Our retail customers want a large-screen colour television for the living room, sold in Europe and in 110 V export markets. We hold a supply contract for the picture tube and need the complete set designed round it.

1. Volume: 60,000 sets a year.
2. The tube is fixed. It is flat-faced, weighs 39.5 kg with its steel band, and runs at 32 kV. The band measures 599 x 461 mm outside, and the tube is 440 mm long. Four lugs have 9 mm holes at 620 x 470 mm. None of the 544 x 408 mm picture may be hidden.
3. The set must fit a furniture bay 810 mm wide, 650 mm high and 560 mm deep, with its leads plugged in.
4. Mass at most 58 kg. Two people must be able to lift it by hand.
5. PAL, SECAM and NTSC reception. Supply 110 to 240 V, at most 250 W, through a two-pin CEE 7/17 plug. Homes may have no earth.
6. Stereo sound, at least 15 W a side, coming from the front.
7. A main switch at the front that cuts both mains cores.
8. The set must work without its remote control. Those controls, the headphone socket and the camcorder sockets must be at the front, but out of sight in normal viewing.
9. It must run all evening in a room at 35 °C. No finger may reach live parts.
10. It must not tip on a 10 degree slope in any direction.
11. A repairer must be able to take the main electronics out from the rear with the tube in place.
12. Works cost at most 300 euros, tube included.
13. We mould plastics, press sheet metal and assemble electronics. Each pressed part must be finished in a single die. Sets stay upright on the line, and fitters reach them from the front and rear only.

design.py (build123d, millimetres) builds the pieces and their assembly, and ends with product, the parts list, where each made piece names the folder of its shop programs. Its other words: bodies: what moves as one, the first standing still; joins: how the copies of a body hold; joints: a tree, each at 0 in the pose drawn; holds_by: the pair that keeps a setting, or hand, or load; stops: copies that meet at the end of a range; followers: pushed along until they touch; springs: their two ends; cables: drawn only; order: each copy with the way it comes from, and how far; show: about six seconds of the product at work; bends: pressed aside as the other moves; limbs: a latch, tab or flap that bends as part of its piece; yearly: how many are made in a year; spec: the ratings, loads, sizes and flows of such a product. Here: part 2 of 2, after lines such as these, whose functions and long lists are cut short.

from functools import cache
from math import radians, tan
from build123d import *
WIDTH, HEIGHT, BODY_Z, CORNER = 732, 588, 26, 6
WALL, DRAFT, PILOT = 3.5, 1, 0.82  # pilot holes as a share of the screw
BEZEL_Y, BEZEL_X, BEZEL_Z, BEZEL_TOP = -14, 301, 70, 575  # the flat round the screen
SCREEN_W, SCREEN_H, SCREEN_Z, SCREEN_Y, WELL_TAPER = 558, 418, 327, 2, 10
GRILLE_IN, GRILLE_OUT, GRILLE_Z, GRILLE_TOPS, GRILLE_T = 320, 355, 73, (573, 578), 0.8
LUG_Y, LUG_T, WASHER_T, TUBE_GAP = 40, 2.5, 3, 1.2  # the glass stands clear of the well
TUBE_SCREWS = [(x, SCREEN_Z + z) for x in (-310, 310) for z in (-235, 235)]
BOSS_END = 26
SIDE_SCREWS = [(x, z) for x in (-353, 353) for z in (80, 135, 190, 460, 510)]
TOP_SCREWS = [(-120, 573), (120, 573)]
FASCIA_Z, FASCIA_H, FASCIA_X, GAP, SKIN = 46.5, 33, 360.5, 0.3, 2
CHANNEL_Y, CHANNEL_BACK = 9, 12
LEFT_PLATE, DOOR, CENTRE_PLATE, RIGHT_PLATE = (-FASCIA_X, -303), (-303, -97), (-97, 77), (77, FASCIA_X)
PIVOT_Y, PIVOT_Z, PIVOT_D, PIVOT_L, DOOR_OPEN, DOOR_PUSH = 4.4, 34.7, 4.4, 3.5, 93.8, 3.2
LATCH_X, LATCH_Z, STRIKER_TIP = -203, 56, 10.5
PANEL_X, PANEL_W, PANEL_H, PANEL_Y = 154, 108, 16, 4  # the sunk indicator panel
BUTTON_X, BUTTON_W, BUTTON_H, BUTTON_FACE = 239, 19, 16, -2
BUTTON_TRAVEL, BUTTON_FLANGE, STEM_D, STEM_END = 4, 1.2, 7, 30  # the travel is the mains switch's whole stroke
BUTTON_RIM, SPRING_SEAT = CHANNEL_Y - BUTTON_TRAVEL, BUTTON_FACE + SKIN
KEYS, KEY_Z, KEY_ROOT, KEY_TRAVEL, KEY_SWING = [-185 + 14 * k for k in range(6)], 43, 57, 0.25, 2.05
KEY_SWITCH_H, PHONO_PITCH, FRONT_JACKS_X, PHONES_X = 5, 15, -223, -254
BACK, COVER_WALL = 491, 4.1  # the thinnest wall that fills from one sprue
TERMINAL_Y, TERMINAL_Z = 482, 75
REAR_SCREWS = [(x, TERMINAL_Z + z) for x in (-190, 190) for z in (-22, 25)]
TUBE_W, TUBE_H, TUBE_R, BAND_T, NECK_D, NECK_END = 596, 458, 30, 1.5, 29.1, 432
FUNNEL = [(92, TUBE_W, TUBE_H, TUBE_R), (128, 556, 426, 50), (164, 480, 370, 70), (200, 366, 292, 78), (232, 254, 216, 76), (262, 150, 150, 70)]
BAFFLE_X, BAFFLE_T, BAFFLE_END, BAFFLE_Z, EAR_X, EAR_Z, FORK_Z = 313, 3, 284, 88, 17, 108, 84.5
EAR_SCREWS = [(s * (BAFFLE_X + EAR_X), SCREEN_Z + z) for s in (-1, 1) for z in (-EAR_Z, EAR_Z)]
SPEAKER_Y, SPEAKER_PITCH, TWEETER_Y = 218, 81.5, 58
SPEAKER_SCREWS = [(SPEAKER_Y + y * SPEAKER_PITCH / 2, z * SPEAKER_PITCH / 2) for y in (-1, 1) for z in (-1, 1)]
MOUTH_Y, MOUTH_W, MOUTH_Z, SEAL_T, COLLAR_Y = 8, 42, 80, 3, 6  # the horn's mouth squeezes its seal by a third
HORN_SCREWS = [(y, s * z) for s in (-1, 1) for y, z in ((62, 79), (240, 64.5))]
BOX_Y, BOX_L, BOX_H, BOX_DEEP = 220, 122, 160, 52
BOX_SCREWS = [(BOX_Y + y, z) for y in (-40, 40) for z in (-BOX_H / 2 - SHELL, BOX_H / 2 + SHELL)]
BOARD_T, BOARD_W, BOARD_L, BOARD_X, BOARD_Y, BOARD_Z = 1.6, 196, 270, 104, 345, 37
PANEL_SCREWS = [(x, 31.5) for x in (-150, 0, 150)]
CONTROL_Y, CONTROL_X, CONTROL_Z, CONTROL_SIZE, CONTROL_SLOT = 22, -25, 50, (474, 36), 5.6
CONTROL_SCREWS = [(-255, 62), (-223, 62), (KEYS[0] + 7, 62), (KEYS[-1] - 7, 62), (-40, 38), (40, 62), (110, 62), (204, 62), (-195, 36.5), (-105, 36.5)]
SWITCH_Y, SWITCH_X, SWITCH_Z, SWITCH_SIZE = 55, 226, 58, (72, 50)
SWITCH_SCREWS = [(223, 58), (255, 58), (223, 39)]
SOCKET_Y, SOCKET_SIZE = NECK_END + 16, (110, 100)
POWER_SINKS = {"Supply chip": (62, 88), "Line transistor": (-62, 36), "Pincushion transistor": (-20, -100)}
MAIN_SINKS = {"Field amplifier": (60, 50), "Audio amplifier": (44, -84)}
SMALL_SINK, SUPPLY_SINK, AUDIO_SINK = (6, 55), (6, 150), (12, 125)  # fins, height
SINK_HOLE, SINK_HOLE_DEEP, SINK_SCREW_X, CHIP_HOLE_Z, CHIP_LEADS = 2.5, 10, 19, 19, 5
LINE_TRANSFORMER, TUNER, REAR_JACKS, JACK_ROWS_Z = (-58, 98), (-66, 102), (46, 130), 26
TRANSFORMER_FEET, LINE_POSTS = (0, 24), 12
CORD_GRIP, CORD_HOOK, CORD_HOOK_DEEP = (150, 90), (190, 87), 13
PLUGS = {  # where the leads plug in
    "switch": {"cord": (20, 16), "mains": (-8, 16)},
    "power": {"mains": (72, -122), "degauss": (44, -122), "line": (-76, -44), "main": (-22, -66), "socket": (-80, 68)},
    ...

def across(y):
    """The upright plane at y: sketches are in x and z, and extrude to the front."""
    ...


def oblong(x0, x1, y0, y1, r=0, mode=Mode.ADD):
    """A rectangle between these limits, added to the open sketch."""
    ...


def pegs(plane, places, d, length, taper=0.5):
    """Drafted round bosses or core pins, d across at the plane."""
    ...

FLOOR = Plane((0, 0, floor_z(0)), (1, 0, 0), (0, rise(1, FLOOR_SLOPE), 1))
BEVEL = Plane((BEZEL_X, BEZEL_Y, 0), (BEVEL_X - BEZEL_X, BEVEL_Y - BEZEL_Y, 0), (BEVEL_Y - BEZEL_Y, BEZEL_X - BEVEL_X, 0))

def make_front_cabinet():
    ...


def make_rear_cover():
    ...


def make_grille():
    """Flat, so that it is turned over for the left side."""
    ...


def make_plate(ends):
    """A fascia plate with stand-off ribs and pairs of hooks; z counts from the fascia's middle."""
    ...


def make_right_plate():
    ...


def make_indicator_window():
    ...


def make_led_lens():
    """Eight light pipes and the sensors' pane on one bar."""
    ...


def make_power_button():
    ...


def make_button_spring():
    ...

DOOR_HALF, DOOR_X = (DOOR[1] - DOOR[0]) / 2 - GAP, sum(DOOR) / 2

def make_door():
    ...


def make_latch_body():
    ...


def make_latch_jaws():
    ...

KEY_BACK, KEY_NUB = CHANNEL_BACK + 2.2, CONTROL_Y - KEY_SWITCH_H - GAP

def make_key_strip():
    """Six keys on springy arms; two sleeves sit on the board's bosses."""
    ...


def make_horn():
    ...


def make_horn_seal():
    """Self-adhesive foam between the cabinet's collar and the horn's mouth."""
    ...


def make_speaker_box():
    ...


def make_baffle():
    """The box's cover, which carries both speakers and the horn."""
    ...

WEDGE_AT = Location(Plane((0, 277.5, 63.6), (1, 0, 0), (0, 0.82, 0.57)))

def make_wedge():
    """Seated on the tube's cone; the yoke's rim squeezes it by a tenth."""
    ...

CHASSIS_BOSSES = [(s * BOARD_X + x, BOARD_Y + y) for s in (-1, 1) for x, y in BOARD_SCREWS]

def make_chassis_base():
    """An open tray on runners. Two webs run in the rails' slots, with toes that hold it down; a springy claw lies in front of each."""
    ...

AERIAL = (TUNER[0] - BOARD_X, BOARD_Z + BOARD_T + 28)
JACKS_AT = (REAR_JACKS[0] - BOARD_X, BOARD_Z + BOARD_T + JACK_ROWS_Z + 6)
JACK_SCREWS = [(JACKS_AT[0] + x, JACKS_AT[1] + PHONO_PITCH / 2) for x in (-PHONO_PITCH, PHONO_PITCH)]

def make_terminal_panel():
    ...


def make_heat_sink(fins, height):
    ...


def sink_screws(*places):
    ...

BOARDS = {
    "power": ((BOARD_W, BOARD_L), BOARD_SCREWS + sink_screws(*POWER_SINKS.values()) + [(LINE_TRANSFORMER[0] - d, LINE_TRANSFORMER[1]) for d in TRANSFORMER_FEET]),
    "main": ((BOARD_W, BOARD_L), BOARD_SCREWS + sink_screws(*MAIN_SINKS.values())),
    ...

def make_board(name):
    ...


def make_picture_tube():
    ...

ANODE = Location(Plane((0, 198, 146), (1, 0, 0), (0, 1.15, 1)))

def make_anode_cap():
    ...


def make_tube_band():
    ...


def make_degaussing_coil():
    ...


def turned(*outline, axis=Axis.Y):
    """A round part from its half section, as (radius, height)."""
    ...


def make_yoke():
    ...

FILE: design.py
def make_magnet_rings():
    rings = [(r, 380 + 6 * k + dy) for k in range(3) for r, dy in ((17, 0), (24, 0), (24, 4), (17, 4))]
    return turned((NECK_D / 2, 376), (17, 376), *rings, (17, 402), (NECK_D / 2, 402))


def make_tube_socket():
    return turned((7.5, NECK_END + 1), (18, NECK_END + 1), (18, SOCKET_Y), (0, SOCKET_Y), (0, NECK_END + 12), (7.5, NECK_END + 12))

def make_speaker_frame():
    """Sound goes to +z; the flange's back lies on z = 0."""
    with BuildPart() as frame:
        add(turned((0, -37), (29, -37), (29, -34), (30, -34), (30, -24), (29, -24), (29, -21), (33, -21), (45.9, 0), (45, 0.8), (32.1, -20.2), (0, -20.2), axis=Axis.Z))
        with PolarLocations(39, 4), Locations((0, 0, -10)):
            Box(12, 39, 10.5, mode=Mode.SUBTRACT)
        with BuildSketch():
            Circle(51)
            with PolarLocations(0, 2, 45, 180):
                SlotCenterToCenter(SPEAKER_PITCH * 2**0.5, 9)
            Circle(45, mode=Mode.SUBTRACT)
            with GridLocations(SPEAKER_PITCH, SPEAKER_PITCH, 2, 2):
                Circle(2.25, mode=Mode.SUBTRACT)
        extrude(amount=0.8)
        with Locations((-3, -33, -22), (3, -33, -22)):  # solder tags
            Box(2.4, 10, 0.5)
    return frame.part


def make_speaker_cone():
    return turned((0, -13), (14.6, -17.7), (36.5, 0.8), (40.5, 3.2), (44.5, 0.8), (50.5, 0.8), (50.5, 2), (44, 2), (40.5, 3.8), (36, 1.2), (14.6, -17.1), (0, -12.5), axis=Axis.Z)


def make_tweeter():
    return turned((0, -0.5), (6, -2), (15.6, -0.7), (15.6, 0), (18, 0), (18, -1.2), (14.5, -3.5), (8, -3.5), (8, -5.5), (0, -5.5), axis=Axis.Z)


def make_screw(d, length):
    with BuildPart() as screw:
        add(turned((0, -length), (0.1 * d, -length), (d / 2, 0.8 * d - length), (d / 2, 0), (0.95 * d, 0), (0.95 * d, 0.48 * d), (0.64 * d, 0.83 * d), (0, 0.83 * d), axis=Axis.Z))
        with Locations((0, 0, 0.83 * d)), PolarLocations(0, 2, 0, 180):
            Box(d, 0.22 * d, d, mode=Mode.SUBTRACT)
    return screw.part


def make_washer():
    return turned((3.2, 0), (8.5, 0), (8.5, WASHER_T), (3.2, WASHER_T), axis=Axis.Z)


def make_switch_body(side, high, bore):
    """A push switch that stands on a board."""
    with BuildPart() as body:
        Box(side, side, high, align=(Align.CENTER, Align.CENTER, Align.MIN))
        with Locations((0, 0, high)):
            Hole(bore / 2 + 0.1, high - 1)
    return body.part


def make_plunger(d, low, high):
    return turned((0, low), (d / 2, low), (d / 2, high), (0, high), axis=Axis.Z)


def make_jack_block(columns, rows):
    """Phono sockets with the standard 8.3 mm barrel, which points to +z from the body's face."""
    with BuildPart() as block:
        Box(columns * PHONO_PITCH, rows * PHONO_PITCH, 9, align=(Align.CENTER, Align.CENTER, Align.MAX))
        with GridLocations(PHONO_PITCH, PHONO_PITCH, columns, rows):
            Cylinder(4.15, 9, align=(Align.CENTER, Align.CENTER, Align.MIN))
            with Locations((0, 0, 9)):
                Hole(1.6, 14)
    return block.part


def make_rear_jacks():
    with BuildPart() as block:
        add(make_jack_block(4, 3))
        with BuildSketch():  # its foot
            oblong(-30, 30, 20, JACKS_AT[1] - BOARD_Z - BOARD_T)
        extrude(amount=-13)
        with Locations(*[(x - JACKS_AT[0], JACKS_AT[1] - z) for x, z in JACK_SCREWS]):
            Hole(1.2, 9)
    return block.part


def make_phones_jack():
    return turned((0, 0), (5, 0), (5, 9.5), (3, 9.5), (3, 16), (1.8, 16), (1.8, 1), (0, 1), axis=Axis.Z)  # for a 3.5 mm plug


def make_tuner():
    face = TERMINAL_Y - BOARD_Y - TUNER[1]
    with BuildPart() as tuner:
        with BuildSketch():
            oblong(-7.5, 7.5, -30, face - 1, 1)
        extrude(amount=42)
        Box(6, 42, 6, mode=Mode.SUBTRACT)  # the can is open round its row of pins
        with Locations((0, face, AERIAL[1] - BOARD_Z - BOARD_T)):  # 9.5 mm aerial socket
            add(turned((0, -1), (5.5, -1), (5.5, 10), (4.76, 10), (4.76, 1), (1.8, 1), (1.8, 8), (1.2, 8), (1.2, 1), (0, 1)))
    return tuner.part


def make_line_transformer():
    with BuildPart() as flyback:
        with BuildSketch():
            Circle(21)
            oblong(-16, 16, 0, 30, 4)
        extrude(amount=68)
        with Locations((0, -18, 40)):  # the core's outer leg
            Box(14, 32, 66)
        with Locations((8, 4, 68)):  # the anode lead's chimney
            Cylinder(5, 36)
        with Locations(*[(0, 31, z) for z in (20, 38, 56)]):  # screen and focus controls
            Cylinder(4, 8, rotation=(90, 0, 0))
        add(pegs(Plane.XY, [(0, y) for y in TRANSFORMER_FEET], 3 * PILOT, 10, 0), mode=Mode.SUBTRACT)
    return flyback.part


def make_power_package(width):
    """A power package, upright, its back on y = 0; its cranked leads are drawn as one block over their pads."""
    near, far = 2 - CHIP_LEADS, -2 - CHIP_LEADS
    with BuildPart() as chip:
        with BuildSketch(Plane.YZ):
            Polygon((0, 6), (0, 23), (-2.5, 23), (-2.5, 15.5), (-4.5, 15.5), (-4.5, 6), (far, 3), (far, 0), (near, 0), (near, 3), (-2.4, 6), align=None)
        extrude(amount=width / 2, both=True)
        add(pegs(across(0), [(0, CHIP_HOLE_Z)], 3.3, 3, 0), mode=Mode.SUBTRACT)
    return chip.part


def make_cord_grip():
    with BuildPart() as grip:
        add(turned((0, 5.6), (6.5, 5.6), (6.5, 0), (4.9, 0), (4.9, -2.1), (5.5, -2.1), (4.1, -8.4), (0, -8.4), axis=Axis.Z))
        Box(20, 8.8, 20, mode=Mode.INTERSECT)
        with BuildSketch():
            SlotOverall(5.4, 3.4)
        extrude(amount=10, both=True, mode=Mode.SUBTRACT)
    return grip.part


def make_plug():
    """CEE 7/17; it lies on its rim, pins to -y."""
    with BuildPart() as plug:
        for y, w, h in ((0, 31, 13.7), (19, 31, 13.7), (34, 17, 10), (52, 8, 6)):
            with BuildSketch(across(y)):
                SlotOverall(w, h)
        loft(ruled=True)
        with BuildSketch(across(0)):  # its face is notched for the socket's earth contacts and guides
            Circle(18.25)
            with GridLocations(0, 30, 1, 2):
                SlotOverall(16, 6, rotation=90, mode=Mode.SUBTRACT)
            with GridLocations(36, 12, 2, 2):
                Rectangle(4, 8, mode=Mode.SUBTRACT)
        extrude(amount=-4)
        add(pegs(across(0), [(-9.5, 0), (9.5, 0)], 4.8, 19, 0))
    return plug.part


def forward(x, y, z):
    """A place whose own z points to the viewer."""
    return Location((x, y, z), (90, 0, 0))


def rearward(x, y, z):
    return Location((x, y, z), (-90, 0, 0))


def outward(y, z, x=0):
    """On a baffle: own z points to the horn."""
    return Location(Plane((x, y, z), (0, 1, 0), (1, 0, 0)))


def inward(y, z, x=-BAFFLE_T):
    return Location(Plane((x, y, z), (0, -1, 0), (-1, 0, 0)))


TUBE = Pos(0, 0, SCREEN_Z)

SIDES = [Pos(BAFFLE_X, 0, SCREEN_Z), Pos(-BAFFLE_X, 0, SCREEN_Z) * Rot(Y=180)]
POWER, MAIN = (Pos(s * BOARD_X, BOARD_Y, BOARD_Z + BOARD_T) for s in (1, -1))  # the boards' top faces
CONTROL, SWITCH, SOCKET = (forward(x, y + BOARD_T, z) for x, y, z in ((CONTROL_X, CONTROL_Y, CONTROL_Z), (SWITCH_X, SWITCH_Y, SWITCH_Z), (0, SOCKET_Y, SCREEN_Z)))  # their backs
SINKS = [POWER * Pos(*at) for at in POWER_SINKS.values()] + [MAIN * Pos(*at) for at in MAIN_SINKS.values()]
FLYBACK = POWER * Pos(*LINE_TRANSFORMER) * Rot(Z=90)  # its controls face the open side
WEDGE_TURNS = [Rot(Y=45 + 90 * k) for k in range(4)]
PLUG_AT = (-290, 425, 18)

if __name__ == "__main__":
    grille, horn, baffle, box, wedge, sink = make_grille(), make_horn(), make_baffle(), make_speaker_box(), make_wedge(), make_heat_sink(*SMALL_SINK)
    frame, cone, tweeter, seal, washer = make_speaker_frame(), make_speaker_cone(), make_tweeter(), make_horn_seal(), make_washer()
    tube_screw, long_screw, short_screw, panel_screw, board_screw, sink_screw = (make_screw(*size) for size in ((6, 30), (4, 16), (4, 12), (3, 12), (3, 10), (3, 8)))
    key_switch, key_button = make_switch_body(6, 3.5, 3.5), make_plunger(3.5, 2, KEY_SWITCH_H)
    fascia, under = Pos(0, 0, FASCIA_Z), Pos(0, 0, -BOARD_T)
    left_bevel = Plane((-BEZEL_X, BEZEL_Y, 0), (-BEVEL.x_dir.X, BEVEL.x_dir.Y, 0), (BEVEL.z_dir.X, -BEVEL.z_dir.Y, 0))
    assembly = Compound(children=[
        make_front_cabinet(),  # Front cabinet-1
        make_rear_cover(),  # Rear cover-1
        BEVEL.offset(-GRILLE_T).location * grille,  # Grille-1
        left_bevel.location * grille,  # Grille-2
        fascia * make_plate(LEFT_PLATE),  # Left plate-1
        fascia * make_plate(CENTRE_PLATE),  # Centre plate-1
        fascia * make_right_plate(),  # Right plate-1
        Pos(PANEL_X, 0, FASCIA_Z) * make_indicator_window(),  # Indicator window-1
        Pos(PANEL_X, 0, FASCIA_Z) * make_led_lens(),  # LED lens-1
        Pos(BUTTON_X, 0, FASCIA_Z) * make_power_button(),  # Power button-1
        rearward(BUTTON_X, SPRING_SEAT, FASCIA_Z) * make_button_spring(),  # Button spring-1
        Pos(DOOR_X, PIVOT_Y, PIVOT_Z) * make_door(),  # Door-1
        Pos(LATCH_X, 0, LATCH_Z) * make_latch_body(),  # Latch body-1
        Pos(LATCH_X, 0, LATCH_Z) * make_latch_jaws(),  # Latch jaws-1
        make_key_strip(),  # Key strip-1
        CONTROL * make_board("control"),  # Control board-1
        *[forward(x, CONTROL_Y, KEY_Z) * key_switch for x in KEYS],  # Key switch
        *[forward(x, CONTROL_Y, KEY_Z) * key_button for x in KEYS],  # Key switch button
        forward(FRONT_JACKS_X, CONTROL_Y - 9, KEY_Z) * make_jack_block(3, 1),  # Front jacks-1
        forward(PHONES_X, CONTROL_Y, KEY_Z) * make_phones_jack(),  # Headphone jack-1
        SWITCH * make_board("switch"),  # Switch board-1
        forward(BUTTON_X, SWITCH_Y, FASCIA_Z) * make_switch_body(18, 20, 5),  # Mains switch-1
        forward(BUTTON_X, SWITCH_Y, FASCIA_Z) * make_plunger(5, 8, SWITCH_Y - STEM_END),  # Mains switch plunger-1
        *[rearward(x, CONTROL_Y + BOARD_T, z) * board_screw for x, z in CONTROL_SCREWS],  # Control screw
        *[rearward(x, SWITCH_Y + BOARD_T, z) * board_screw for x, z in SWITCH_SCREWS],  # Switch board screw
        TUBE * make_picture_tube(),
        TUBE * make_tube_band(),  # Tube band-1
        *[rearward(x, LUG_Y + LUG_T, z) * washer for x, z in TUBE_SCREWS],  # Tube washer
        *[rearward(x, LUG_Y + LUG_T + WASHER_T, z) * tube_screw for x, z in TUBE_SCREWS],  # Tube screw
        TUBE * make_degaussing_coil(),  # Degaussing coil-1
        *[TUBE * turn * WEDGE_AT * wedge for turn in WEDGE_TURNS],  # Wedge
        TUBE * make_yoke(),  # Deflection yoke-1
        TUBE * make_magnet_rings(),  # Magnet rings-1
        TUBE * ANODE * make_anode_cap(),  # Anode cap-1
        TUBE * make_tube_socket(),  # Tube socket-1
        SOCKET * make_board("socket"),  # Socket board-1
        *[side * rearward(0, COLLAR_Y, 0) * seal for side in SIDES],  # Horn seal
        *[side * baffle for side in SIDES],  # Baffle
        *[side * horn for side in SIDES],  # Horn
        *[side * box for side in SIDES],  # Speaker box
        *[side * outward(SPEAKER_Y, 0) * frame for side in SIDES],  # Speaker frame
        *[side * outward(SPEAKER_Y, 0) * cone for side in SIDES],  # Speaker cone
        *[side * outward(TWEETER_Y, 0, -BAFFLE_T) * tweeter for side in SIDES],  # Tweeter
        *[side * outward(y, z, 0.8) * short_screw for side in SIDES for y, z in SPEAKER_SCREWS],  # Speaker screw
        *[side * inward(y, z) * long_screw for side in SIDES for y, z in HORN_SCREWS],  # Horn screw
        *[side * outward(y, z) * long_screw for side in SIDES for y, z in BOX_SCREWS],  # Box screw
        *[rearward(x, BOSS_END + 3, z) * long_screw for x, z in EAR_SCREWS],  # Ear screw
        make_chassis_base(),  # Chassis base-1
        POWER * under * make_board("power"),  # Power board-1
        MAIN * under * make_board("main"),  # Main board-1
        SINKS[0] * make_heat_sink(*SUPPLY_SINK),  # Supply heat sink-1
        *[at * sink for at in SINKS[1:4]],  # Heat sink
        SINKS[4] * make_heat_sink(*AUDIO_SINK),  # Audio heat sink-1
        SINKS[0] * make_power_package(10),  # Supply chip-1
        SINKS[1] * make_power_package(16),  # Line transistor-1
        SINKS[2] * make_power_package(10),  # Pincushion transistor-1
        SINKS[3] * make_power_package(10),  # Field amplifier-1
        SINKS[4] * make_power_package(26),  # Audio amplifier-1
        *[at * forward(0, -2.5, CHIP_HOLE_Z) * sink_screw for at in SINKS],  # Chip screw
        *[at * under * Pos(x, y) * Rot(X=180) * sink_screw for at in SINKS for x, y in sink_screws((0, 0))],  # Sink screw
        FLYBACK * make_line_transformer(),  # Line transformer-1
        *[FLYBACK * under * Pos(0, y) * Rot(X=180) * board_screw for y in TRANSFORMER_FEET],  # Transformer screw
        MAIN * Pos(*TUNER) * make_tuner(),  # Tuner-1
        rearward(JACKS_AT[0], TERMINAL_Y, JACKS_AT[1]) * make_rear_jacks(),  # Rear jacks-1
        *[Pos(x, y, BOARD_Z + BOARD_T) * board_screw for x, y in CHASSIS_BOSSES],  # Chassis screw
        make_terminal_panel(),  # Terminal panel-1
        *[rearward(x, TERMINAL_Y + SKIN, z) * panel_screw for x, z in PANEL_SCREWS],  # Panel screw
        *[rearward(x, TERMINAL_Y + SKIN, z) * board_screw for x, z in JACK_SCREWS],  # Jack screw
        rearward(CORD_GRIP[0], TERMINAL_Y + SKIN, CORD_GRIP[1]) * make_cord_grip(),  # Cord grip-1
        *[rearward(x, BOSS_END + 3, z) * long_screw for x, z in SIDE_SCREWS + TOP_SCREWS],  # Cover screw
        *[rearward(x, BACK, z) * long_screw for x, z in REAR_SCREWS],  # Cover screw
        Pos(*PLUG_AT) * make_plug(),  # Mains plug-1
    ])


def copies(name, last, first=1):
    return [f"{name}-{k}" for k in range(first, last + 1)]


def made(name, material, finish, **more):
    return {name: {"folder": name.lower().replace(" ", "_"), "material": material, "finish": finish, **more}}


def bought(name, unit, material, finish, grams, **more):
    return {name: {"bought": unit, "material": material, "finish": finish, "grams": grams, **more}}


def put(names, way, travel):
    return {"put": names.split(", ") if isinstance(names, str) else names, "from": way, "travel": travel}


def plug(board, name, aside=0):
    """A lead's last two points: over its connector, and on it."""
    face, up = {"power": (POWER, 1), "main": (MAIN, 1), "control": (CONTROL, -1), "switch": (SWITCH, -1), "socket": (SOCKET, -1)}[board]
    x, y = PLUGS[board][name]
    return [tuple((face * Pos(x + aside, y, up * z)).position) for z in (22, 0)]


def points(place, *route):
    return [tuple((place * Pos(*point)).position) for point in route]


def lead(d, colour, *route):
    """A cable that heads, at each point, from the one before to the one after."""
    at = [Vector(point) for point in route]
    ways = [(b - a).normalized() for a, b in zip(at[:1] + at[:-1], at[1:] + at[-1:])]
    return {"d": d, "finish": f"{colour} rubber", "through": [["frame", list(point), list(way)] for point, way in zip(at, ways)]}


def speaker_leads(side, name, s):
    """From the main board to each tag of the large speaker, and on to the tweeter; s is 1 on the right, -1 on the left."""
    wall, leads = BOX_Y - BOX_L / 2, []
    for k, colour in ((-1, "black"), (1, "red")):
        inside = [[(-4.2, wall - 12, z), (-4.2, wall + 2, z), (-10, wall + 8, z), (-26, wall + 22, -34), (-22, SPEAKER_Y + 3 * k, -38)] for z in (k - 2, k + 2)]
        leads.append(lead(2, colour, *plug("main", name, k)[::-1], (s * 250, 170 + k, 100), *points(side, (-20, 140 + k, -s * 80), *inside[s < 0])))
        leads.append(lead(1.5, colour, *points(side, (-7, TWEETER_Y + 8, 3 * k), (-5.5, 90, 3 * k), *inside[s > 0])))
    return leads


CABLES = [
    lead(5, "black", *points(Pos(*PLUG_AT), (0, 52, 0), (0, 75, 0)), (-200, 535, 3), (80, 545, 20), *points(Pos(CORD_GRIP[0], TERMINAL_Y, CORD_GRIP[1]), (0, 25, 0), (0, 0, 0), (0, -7, 0), (10, -14, -2)),
         *points(Pos(CORD_HOOK[0], TERMINAL_Y - CORD_HOOK_DEEP, CORD_HOOK[1]), (-9, 2.8, -3), (9, 2.8, -3), (24, -12, -3)), (235, 250, 85), *plug("switch", "cord")),
    *[lead(2.5, colour, *plug("switch", "mains", x)[::-1], (205 + x, 180, 70), *plug("power", "mains", x)) for colour, x in (("brown", -4), ("blue", 4))],
    *[lead(2.5, "black", *plug("power", "degauss", x)[::-1], (148 + x, 110, 75), (148 + x, 83, SCREEN_Z - TUBE_H / 2 - 6)) for x in (-4, 4)],
    *[lead(2, colour, *plug(board, coil, x)[::-1], *points(TUBE, (2 * at + x, 345, -110), (at + x / 2, 348, -38)))
      for board, coil, half, at, colour in (("power", "line", LINE_POSTS / 2, 6, "red"), ("main", "field", 4, -6, "yellow")) for x in (-half, half)],
    lead(5, "red", *points(FLYBACK, (8, 4, 86), (8, 4, 110)), (115, 380, 340), *points(TUBE * ANODE, (60, 0, 35), (7, 0, 9))),
    lead(3, "red", *points(FLYBACK, (-8, -6, 68), (-8, -6, 90)), *points(TUBE, (0, NECK_END + 8, -45), (0, NECK_END + 8, -18))),
    lead(2.5, "orange", *points(FLYBACK, (-10, 8, 68), (-10, 8, 90)), (-10, 474, 250), *plug("socket", "tube", 8)),
    lead(3, "grey", *points(TUBE, (-30, 66, -TUBE_H / 2 - 2), (-30, 83, -TUBE_H / 2 - 9), *[(-30, y + 1, -h / 2 - 1) for y, _, h, _ in FUNNEL[1:5]], (-40, 268, -80), (-72, 440, -50), (-66, 472, -34)),
         *plug("socket", "tube", -8)),  # the braid lies on the funnel's conductive coat
    lead(4, "white", *plug("power", "socket")[::-1], (20, 410, 150), (45, 472, 250), *plug("socket", "power")),
    lead(4, "white", *plug("main", "socket")[::-1], (-120, 400, 160), (-50, 472, 245), *plug("socket", "main")),
    lead(5, "white", *plug("power", "main")[::-1], (14, 298, 80), *plug("main", "power")),
    *[lead(5, "grey", *plug("control", name)[::-1], (x, 150, 70), *plug("main", name)) for name, x in (("front", -90), ("input", -215))],
    *speaker_leads(SIDES[0], "right", 1), *speaker_leads(SIDES[1], "left", -1),
]
FROM_FRONT, FROM_REAR, FROM_ABOVE, FROM_BELOW = [0, -1, 0], [0, 1, 0], [0, 0, 1], [0, 0, -1]
SILVER, CHIPS = "#b9bcc0 paint", [*POWER_SINKS, *MAIN_SINKS]
TUBE_UNIT, LATCH_UNIT = "flat colour picture tube 68 cm, 32 kV, with band and lugs", "push-push door latch 10 x 8, snap-in"
SPEAKER_UNIT, KEY_UNIT = "round loudspeaker 102 mm, 8 ohm, 20 W, magnetically shielded", "tactile key switch, 6 mm square, 5 high, 1.6 N"
MAINS_UNIT = "latching two-pole mains push switch 250 V 5 A, 80 A inrush, stroke 4, latches at 2.5"


def speaker_steps(k):
    out = [1 if k == 1 else -1, 0, 0]
    back, four = [-out[0], 0, 0], (4 * k, 4 * k - 3)
    return {"group": f"speaker {k}", "steps": [
        {"put": [f"Baffle-{k}"]}, put(f"Tweeter-{k}", back, 20), put(f"Speaker frame-{k}, Speaker cone-{k}", out, 70), put(copies("Speaker screw", *four), out, 30),
        put(f"Horn-{k}", out, 40), put(copies("Horn screw", *four), back, 30), put(f"Speaker box-{k}", back, 50), put(copies("Box screw", *four), out, 50)]}


def wedge_step(k):
    """In past the yoke's rim, then down the tube's cone and under it."""
    return {"put": [f"Wedge-{k}"], "path": [list(move) for move in points(WEDGE_TURNS[k - 1], (0, -5, 5), (0, 0, 30), (0, 200, 0))]}


def sink_steps(k):
    """A chip is screwed to its sink on heat paste, and the sink to the board, before soldering."""
    sink = ["Supply heat sink-1", *copies("Heat sink", 3), "Audio heat sink-1"][k - 1]
    return [{"group": f"sink {k}", "steps": [{"put": [sink]}, put(f"{CHIPS[k - 1]}-1", FROM_FRONT, 10), put(f"Chip screw-{k}", FROM_FRONT, 15)]},
            put(f"@sink {k}", FROM_ABOVE, 100), put(copies("Sink screw", 2 * k, 2 * k - 1), FROM_BELOW, 15)]


product = {
    "name": "Colour television",
    "yearly": 60000,
    "pieces": {
        **made("Front cabinet", "ABS V0", SILVER),
        **made("Rear cover", "ABS V0", "#8b8e93 plastic"),
        **made("Grille", "aluminium 5052-H32", "#a4a7ab paint"),
        **made("Left plate", "ABS", SILVER), **made("Centre plate", "ABS", SILVER), **made("Right plate", "ABS", SILVER),
        **made("Door", "ABS", SILVER), **made("Power button", "ABS", SILVER), **made("Key strip", "ABS", "grey plastic"),
        **made("Indicator window", "acrylic", "#565b66 plastic"), **made("LED lens", "acrylic", "clear"),
        **made("Button spring", "stainless steel 304", "stainless steel"),
        **made("Baffle", "HIPS", "black plastic"), **made("Horn", "HIPS", "black plastic"), **made("Speaker box", "HIPS", "black plastic"),
        **made("Wedge", "rubber EPDM", "black rubber"), **made("Horn seal", "foam", "black foam"),
        **made("Chassis base", "ABS V0", "black plastic"), **made("Terminal panel", "ABS V0", "black plastic"),
        **{k: v for name in ("Heat sink", "Supply heat sink", "Audio heat sink") for k, v in made(name, "aluminium 6063-T6", "aluminium").items()},
        **{k: v for name in BOARDS for k, v in made(f"{name.title()} board", "FR4", "green").items()},
        **bought("Picture tube", TUBE_UNIT, "glass", "#30373b paint", 38000),
        **bought("Tube band", TUBE_UNIT, "mild steel", "zinc steel", 1500),
        **bought("Degaussing coil", "degaussing coil for a 68 cm tube, taped, 230 V 12 ohm", "copper", "black plastic", 550),
        **bought("Deflection yoke", "deflection yoke with neck clamp, 29 mm neck, line coil 1 mH", "copper", "copper", 950),
        **bought("Magnet rings", "purity and convergence magnet set with neck clamp", "pa6", "grey plastic", 30),
        **bought("Anode cap", "anode cap 40 kV with spring clip", "silicone", "red rubber", 12),
        **bought("Tube socket", "picture tube socket with spark gaps", "pbt", "white plastic", 18),
        **bought("Line transformer", "line output transformer 32 kV with focus and screen controls", "pbt", "black plastic", 420),
        **bought("Tuner", "VHF and UHF tuner module 5 V, 38 MHz, 75 ohm", "mild steel", "tin", 55),
        **bought("Supply chip", "off-line switching regulator chip 700 V 250 W", "epoxy", "black plastic", 5),
        **bought("Line transistor", "line output transistor 1500 V 10 A, insulated", "epoxy", "black plastic", 6),
        **bought("Pincushion transistor", "power MOSFET 100 V, TO-220", "epoxy", "black plastic", 2),
        **bought("Field amplifier", "field deflection amplifier chip", "epoxy", "black plastic", 2),
        **bought("Audio amplifier", "stereo amplifier chip 2 x 20 W", "epoxy", "black plastic", 5),
        **bought("Speaker frame", SPEAKER_UNIT, "zinc steel", "zinc steel", 266),  # its flange is bedded on foam tape
        **bought("Speaker cone", SPEAKER_UNIT, "paper", "black paper", 5),
        **bought("Tweeter", "tweeter 36 x 5.5, 8 ohm, with series capacitor", "zinc steel", "zinc steel", 9),
        **bought("Latch body", LATCH_UNIT, "pom", "black plastic", 0.7),
        **bought("Latch jaws", LATCH_UNIT, "pom", "white plastic", 0.2, flexible=True),
        **bought("Key switch", KEY_UNIT, "pa6", "black plastic", 0.25), **bought("Key switch button", KEY_UNIT, "pom", "grey plastic", 0.03),
        **bought("Mains switch", MAINS_UNIT, "pbt", "black plastic", 9), **bought("Mains switch plunger", MAINS_UNIT, "pom", "white plastic", 0.5),
        **bought("Front jacks", "block of 3 phono sockets for boards", "pbt", "nickel", 9),
        **bought("Rear jacks", "block of 12 phono sockets for boards", "pbt", "nickel", 40),  # no S-video or component input
        **bought("Headphone jack", "audio jack socket for boards 3.5 mm, stereo, upright, with break contact", "pbt", "black plastic", 1.5),
        **bought("Cord grip", "snap-in cord grip for a flat mains cord, 80 N", "pa6", "black plastic", 1),
        **bought("Mains plug", "two-pin mains plug CEE 7/17, 16 A, on 2 m of cord, 2 x 0.75 mm2", "pvc", "black plastic", 100),
        **bought("Tube washer", "heavy washer DIN 7349 M6, 17 x 3, zinc steel", "mild steel", "zinc steel", 4.6),
        "Tube screw": {"bought": "TAPPING 6x30"},
        "Panel screw": {"bought": "TAPPING 3x12"},
        **{f"{use} screw": {"bought": "TAPPING 4x16"} for use in ("Cover", "Ear", "Horn", "Box")},
        "Speaker screw": {"bought": "TAPPING 4x12"},
        **{f"{use} screw": {"bought": "TAPPING 3x10"} for use in ("Control", "Switch board", "Chassis", "Transformer", "Jack")},
        **{f"{use} screw": {"bought": "TAPPING 3x8"} for use in ("Chip", "Sink")},
    },
    "bodies": {"frame": [], "door": ["Door-1"], "latch": ["Latch jaws-1"], "button": ["Power button-1"], "plunger": ["Mains switch plunger-1"],
               **{f"contact {k}": [f"Key switch button-{k}"] for k in range(1, 7)}},

    "joins": [
        *[[name, "Front cabinet-1", "glue"] for name in copies("Grille", 2)],  # on elastic tape, which lets the cabinet grow in the warmth
        *[[f"{name}-1", "Front cabinet-1", "snap"] for name in ("Left plate", "Centre plate", "Right plate", "Latch body", "Chassis base")],
        *[[name, "Control board-1", "solder"] for name in (*copies("Key switch", 6), "Front jacks-1", "Headphone jack-1")],
        *[[f"{name}-1", "Power board-1", "solder"] for name in (*POWER_SINKS, "Line transformer")],
        *[[f"{name}-1", "Main board-1", "solder"] for name in (*MAIN_SINKS, "Tuner", "Rear jacks")],
        ["Mains switch-1", "Switch board-1", "solder"], ["Tube socket-1", "Socket board-1", "solder"],
        *[[name, "Picture tube-1", "glue"] for name in copies("Wedge", 4)],
        # the neck clamps' screws and the socket's spring contacts are not drawn
        *[[f"{name}-1", "Picture tube-1", how] for name, how in (("Degaussing coil", "tie"), ("Deflection yoke", "clamp"), ("Magnet rings", "clamp"), ("Anode cap", "snap"), ("Tube socket", "press"))],
        *[[f"Tweeter-{k}", f"Baffle-{k}", "glue"] for k in (1, 2)],
        *[[name, "Front cabinet-1", "glue"] for name in copies("Horn seal", 2)],
        ["Cord grip-1", "Terminal panel-1", "snap"],
    ],
    "joints": [
        {"name": "door", "type": "hinge", "on": "frame", "moves": "door", "at": [DOOR_X, PIVOT_Y, PIVOT_Z], "axis": [1, 0, 0], "range": [-DOOR_PUSH, DOOR_OPEN], "holds_by": ["Latch jaws-1", "Door-1"]},
        {"name": "latch", "type": "slide", "on": "frame", "moves": "latch", "at": [LATCH_X, STRIKER_TIP, LATCH_Z], "axis": FROM_REAR, "range": [-3, 1.3], "holds_by": ["Latch jaws-1", "Latch body-1"]},
        {"name": "button", "type": "slide", "on": "frame", "moves": "button", "at": [BUTTON_X, 0, FASCIA_Z], "axis": FROM_REAR, "range": [0, BUTTON_TRAVEL]},
        {"name": "plunger", "type": "slide", "on": "frame", "moves": "plunger", "at": [BUTTON_X, STEM_END, FASCIA_Z], "axis": FROM_REAR, "range": [0, BUTTON_TRAVEL]},
        *[{"name": f"contact {k}", "type": "slide", "on": "frame", "moves": f"contact {k}", "at": [x, KEY_NUB, KEY_Z], "axis": FROM_REAR, "range": [0, KEY_TRAVEL]} for k, x in enumerate(KEYS, 1)],
    ],
    "limbs": [{"name": f"key {k}", "of": "Key strip-1", "box": [[x - 6, 5, KEY_Z - 3], [x + 6, KEY_NUB + 1, KEY_ROOT - 0.5]], "at": [x, KEY_BACK - 0.5, KEY_ROOT - 0.5], "axis": [1, 0, 0], "range": [0, KEY_SWING]} for k, x in enumerate(KEYS, 1)],
    "stops": [{"joint": "door", "at": DOOR_OPEN, "between": ["Door-1", "Front cabinet-1"]},
              {"joint": "button", "at": 0, "between": ["Power button-1", "Right plate-1"]},
              {"joint": "button", "at": BUTTON_TRAVEL, "between": ["Power button-1", "Front cabinet-1"]}],
    "followers": [{"joint": "plunger", "between": ["Mains switch plunger-1", "Power button-1"], "toward": -1},  # while the set is on, the switch holds its plunger part way in
                  {"joint": "latch", "between": ["Latch jaws-1", "Door-1"], "toward": -1},  # the latch's own spring; its heart cam holds the jaws at 0 until the next push
                  *[{"joint": f"contact {k}", "between": [f"Key switch button-{k}", f"key {k}"], "toward": -1} for k in range(1, 7)]],
    "bends": [["Latch jaws-1", "Door-1"]],
    "springs": [{"copy": "Button spring-1", "from": ["button", [BUTTON_X, SPRING_SEAT, FASCIA_Z]], "to": ["frame", [BUTTON_X, CHANNEL_Y, FASCIA_Z]]}],
    "cables": CABLES,
    "order": [
        {"put": ["Front cabinet-1"]},
        put("Grille-1, Grille-2, Button spring-1, LED lens-1", FROM_FRONT, 40),
        put("Latch body-1, Latch jaws-1", FROM_FRONT, 40),
        put("Power button-1, Indicator window-1, Door-1", FROM_FRONT, 40),
        put("Left plate-1, Centre plate-1, Right plate-1", FROM_FRONT, 40),
        put("Horn seal-1, Horn seal-2", FROM_REAR, 60),
        put("Picture tube-1, Tube band-1", FROM_REAR, 350),
        put(copies("Tube washer", 4), FROM_REAR, 60), put(copies("Tube screw", 4), FROM_REAR, 90),
        put("Key strip-1", FROM_REAR, 350),
        {"group": "controls", "steps": [{"put": ["Control board-1"]}, put("Front jacks-1, Headphone jack-1", FROM_FRONT, 10), put(copies("Key switch", 6) + copies("Key switch button", 6), FROM_FRONT, 10)]},
        {"group": "switch", "steps": [{"put": ["Switch board-1"]}, put("Mains switch-1, Mains switch plunger-1", FROM_FRONT, 10)]},
        put("@controls", FROM_REAR, 350), put(copies("Control screw", len(CONTROL_SCREWS)), FROM_REAR, 50),
        put("@switch", FROM_REAR, 350), put(copies("Switch board screw", 3), FROM_REAR, 50),
        put("Degaussing coil-1", FROM_REAR, 380),
        put("Deflection yoke-1", FROM_REAR, 180), put("Magnet rings-1", FROM_REAR, 80),
        *[wedge_step(k) for k in range(1, 5)],
        speaker_steps(1), speaker_steps(2), put("@speaker 1", FROM_REAR, 300), put("@speaker 2", FROM_REAR, 300),
        put(copies("Ear screw", 4), FROM_REAR, 60),
        {"group": "power", "steps": [{"put": ["Power board-1"]}, *sink_steps(1), *sink_steps(2), *sink_steps(3), put("Line transformer-1", FROM_ABOVE, 70), put(copies("Transformer screw", 2), FROM_BELOW, 15)]},
        {"group": "main", "steps": [{"put": ["Main board-1"]}, *sink_steps(4), *sink_steps(5), put("Tuner-1, Rear jacks-1", FROM_ABOVE, 70)]},
        {"group": "chassis", "steps": [{"put": ["Chassis base-1"]}, put("@power", FROM_ABOVE, 30), put("@main", FROM_ABOVE, 100), put(copies("Chassis screw", 18), FROM_ABOVE, 100),
                                       put("Terminal panel-1", FROM_REAR, 30), put(copies("Panel screw", 3) + copies("Jack screw", 2) + ["Cord grip-1"], FROM_REAR, 25)]},
        put("@chassis", list(FLOOR.y_dir), 300),
        put("Anode cap-1", [0, 0.75, 0.66], 40),
        {"group": "socket", "steps": [{"put": ["Socket board-1"]}, put("Tube socket-1", FROM_FRONT, 10)]},
        put("@socket", FROM_REAR, 60),
        put("Rear cover-1", FROM_REAR, 480),
        put(copies("Cover screw", 16), FROM_REAR, 480),
        put("Mains plug-1", FROM_REAR, 100),  # it comes on the cord, with the grip, and is led out through the cover's opening
    ],
    "show": [{"move": {"button": BUTTON_TRAVEL}, "seconds": 0.5}, {"move": {"button": 0}, "seconds": 0.4}, {"light": True, "seconds": 1},
             {"move": {"door": -DOOR_PUSH}, "seconds": 0.3}, {"move": {"door": DOOR_OPEN}, "seconds": 1.2},
             {"move": {"key 4": KEY_SWING}, "seconds": 0.4}, {"move": {"key 4": 0}, "seconds": 0.4},
             {"move": {"door": -DOOR_PUSH}, "seconds": 1.2}, {"move": {"door": 0}, "seconds": 0.3}],
    "spec": {"size": [WIDTH, 508, HEIGHT], "grams": 52000, "volts": 230, "watts": 225,
             "work": [{"drive": "button", "by": "finger", "out": "plunger", "travel": BUTTON_TRAVEL, "newtons": 5}]},
}
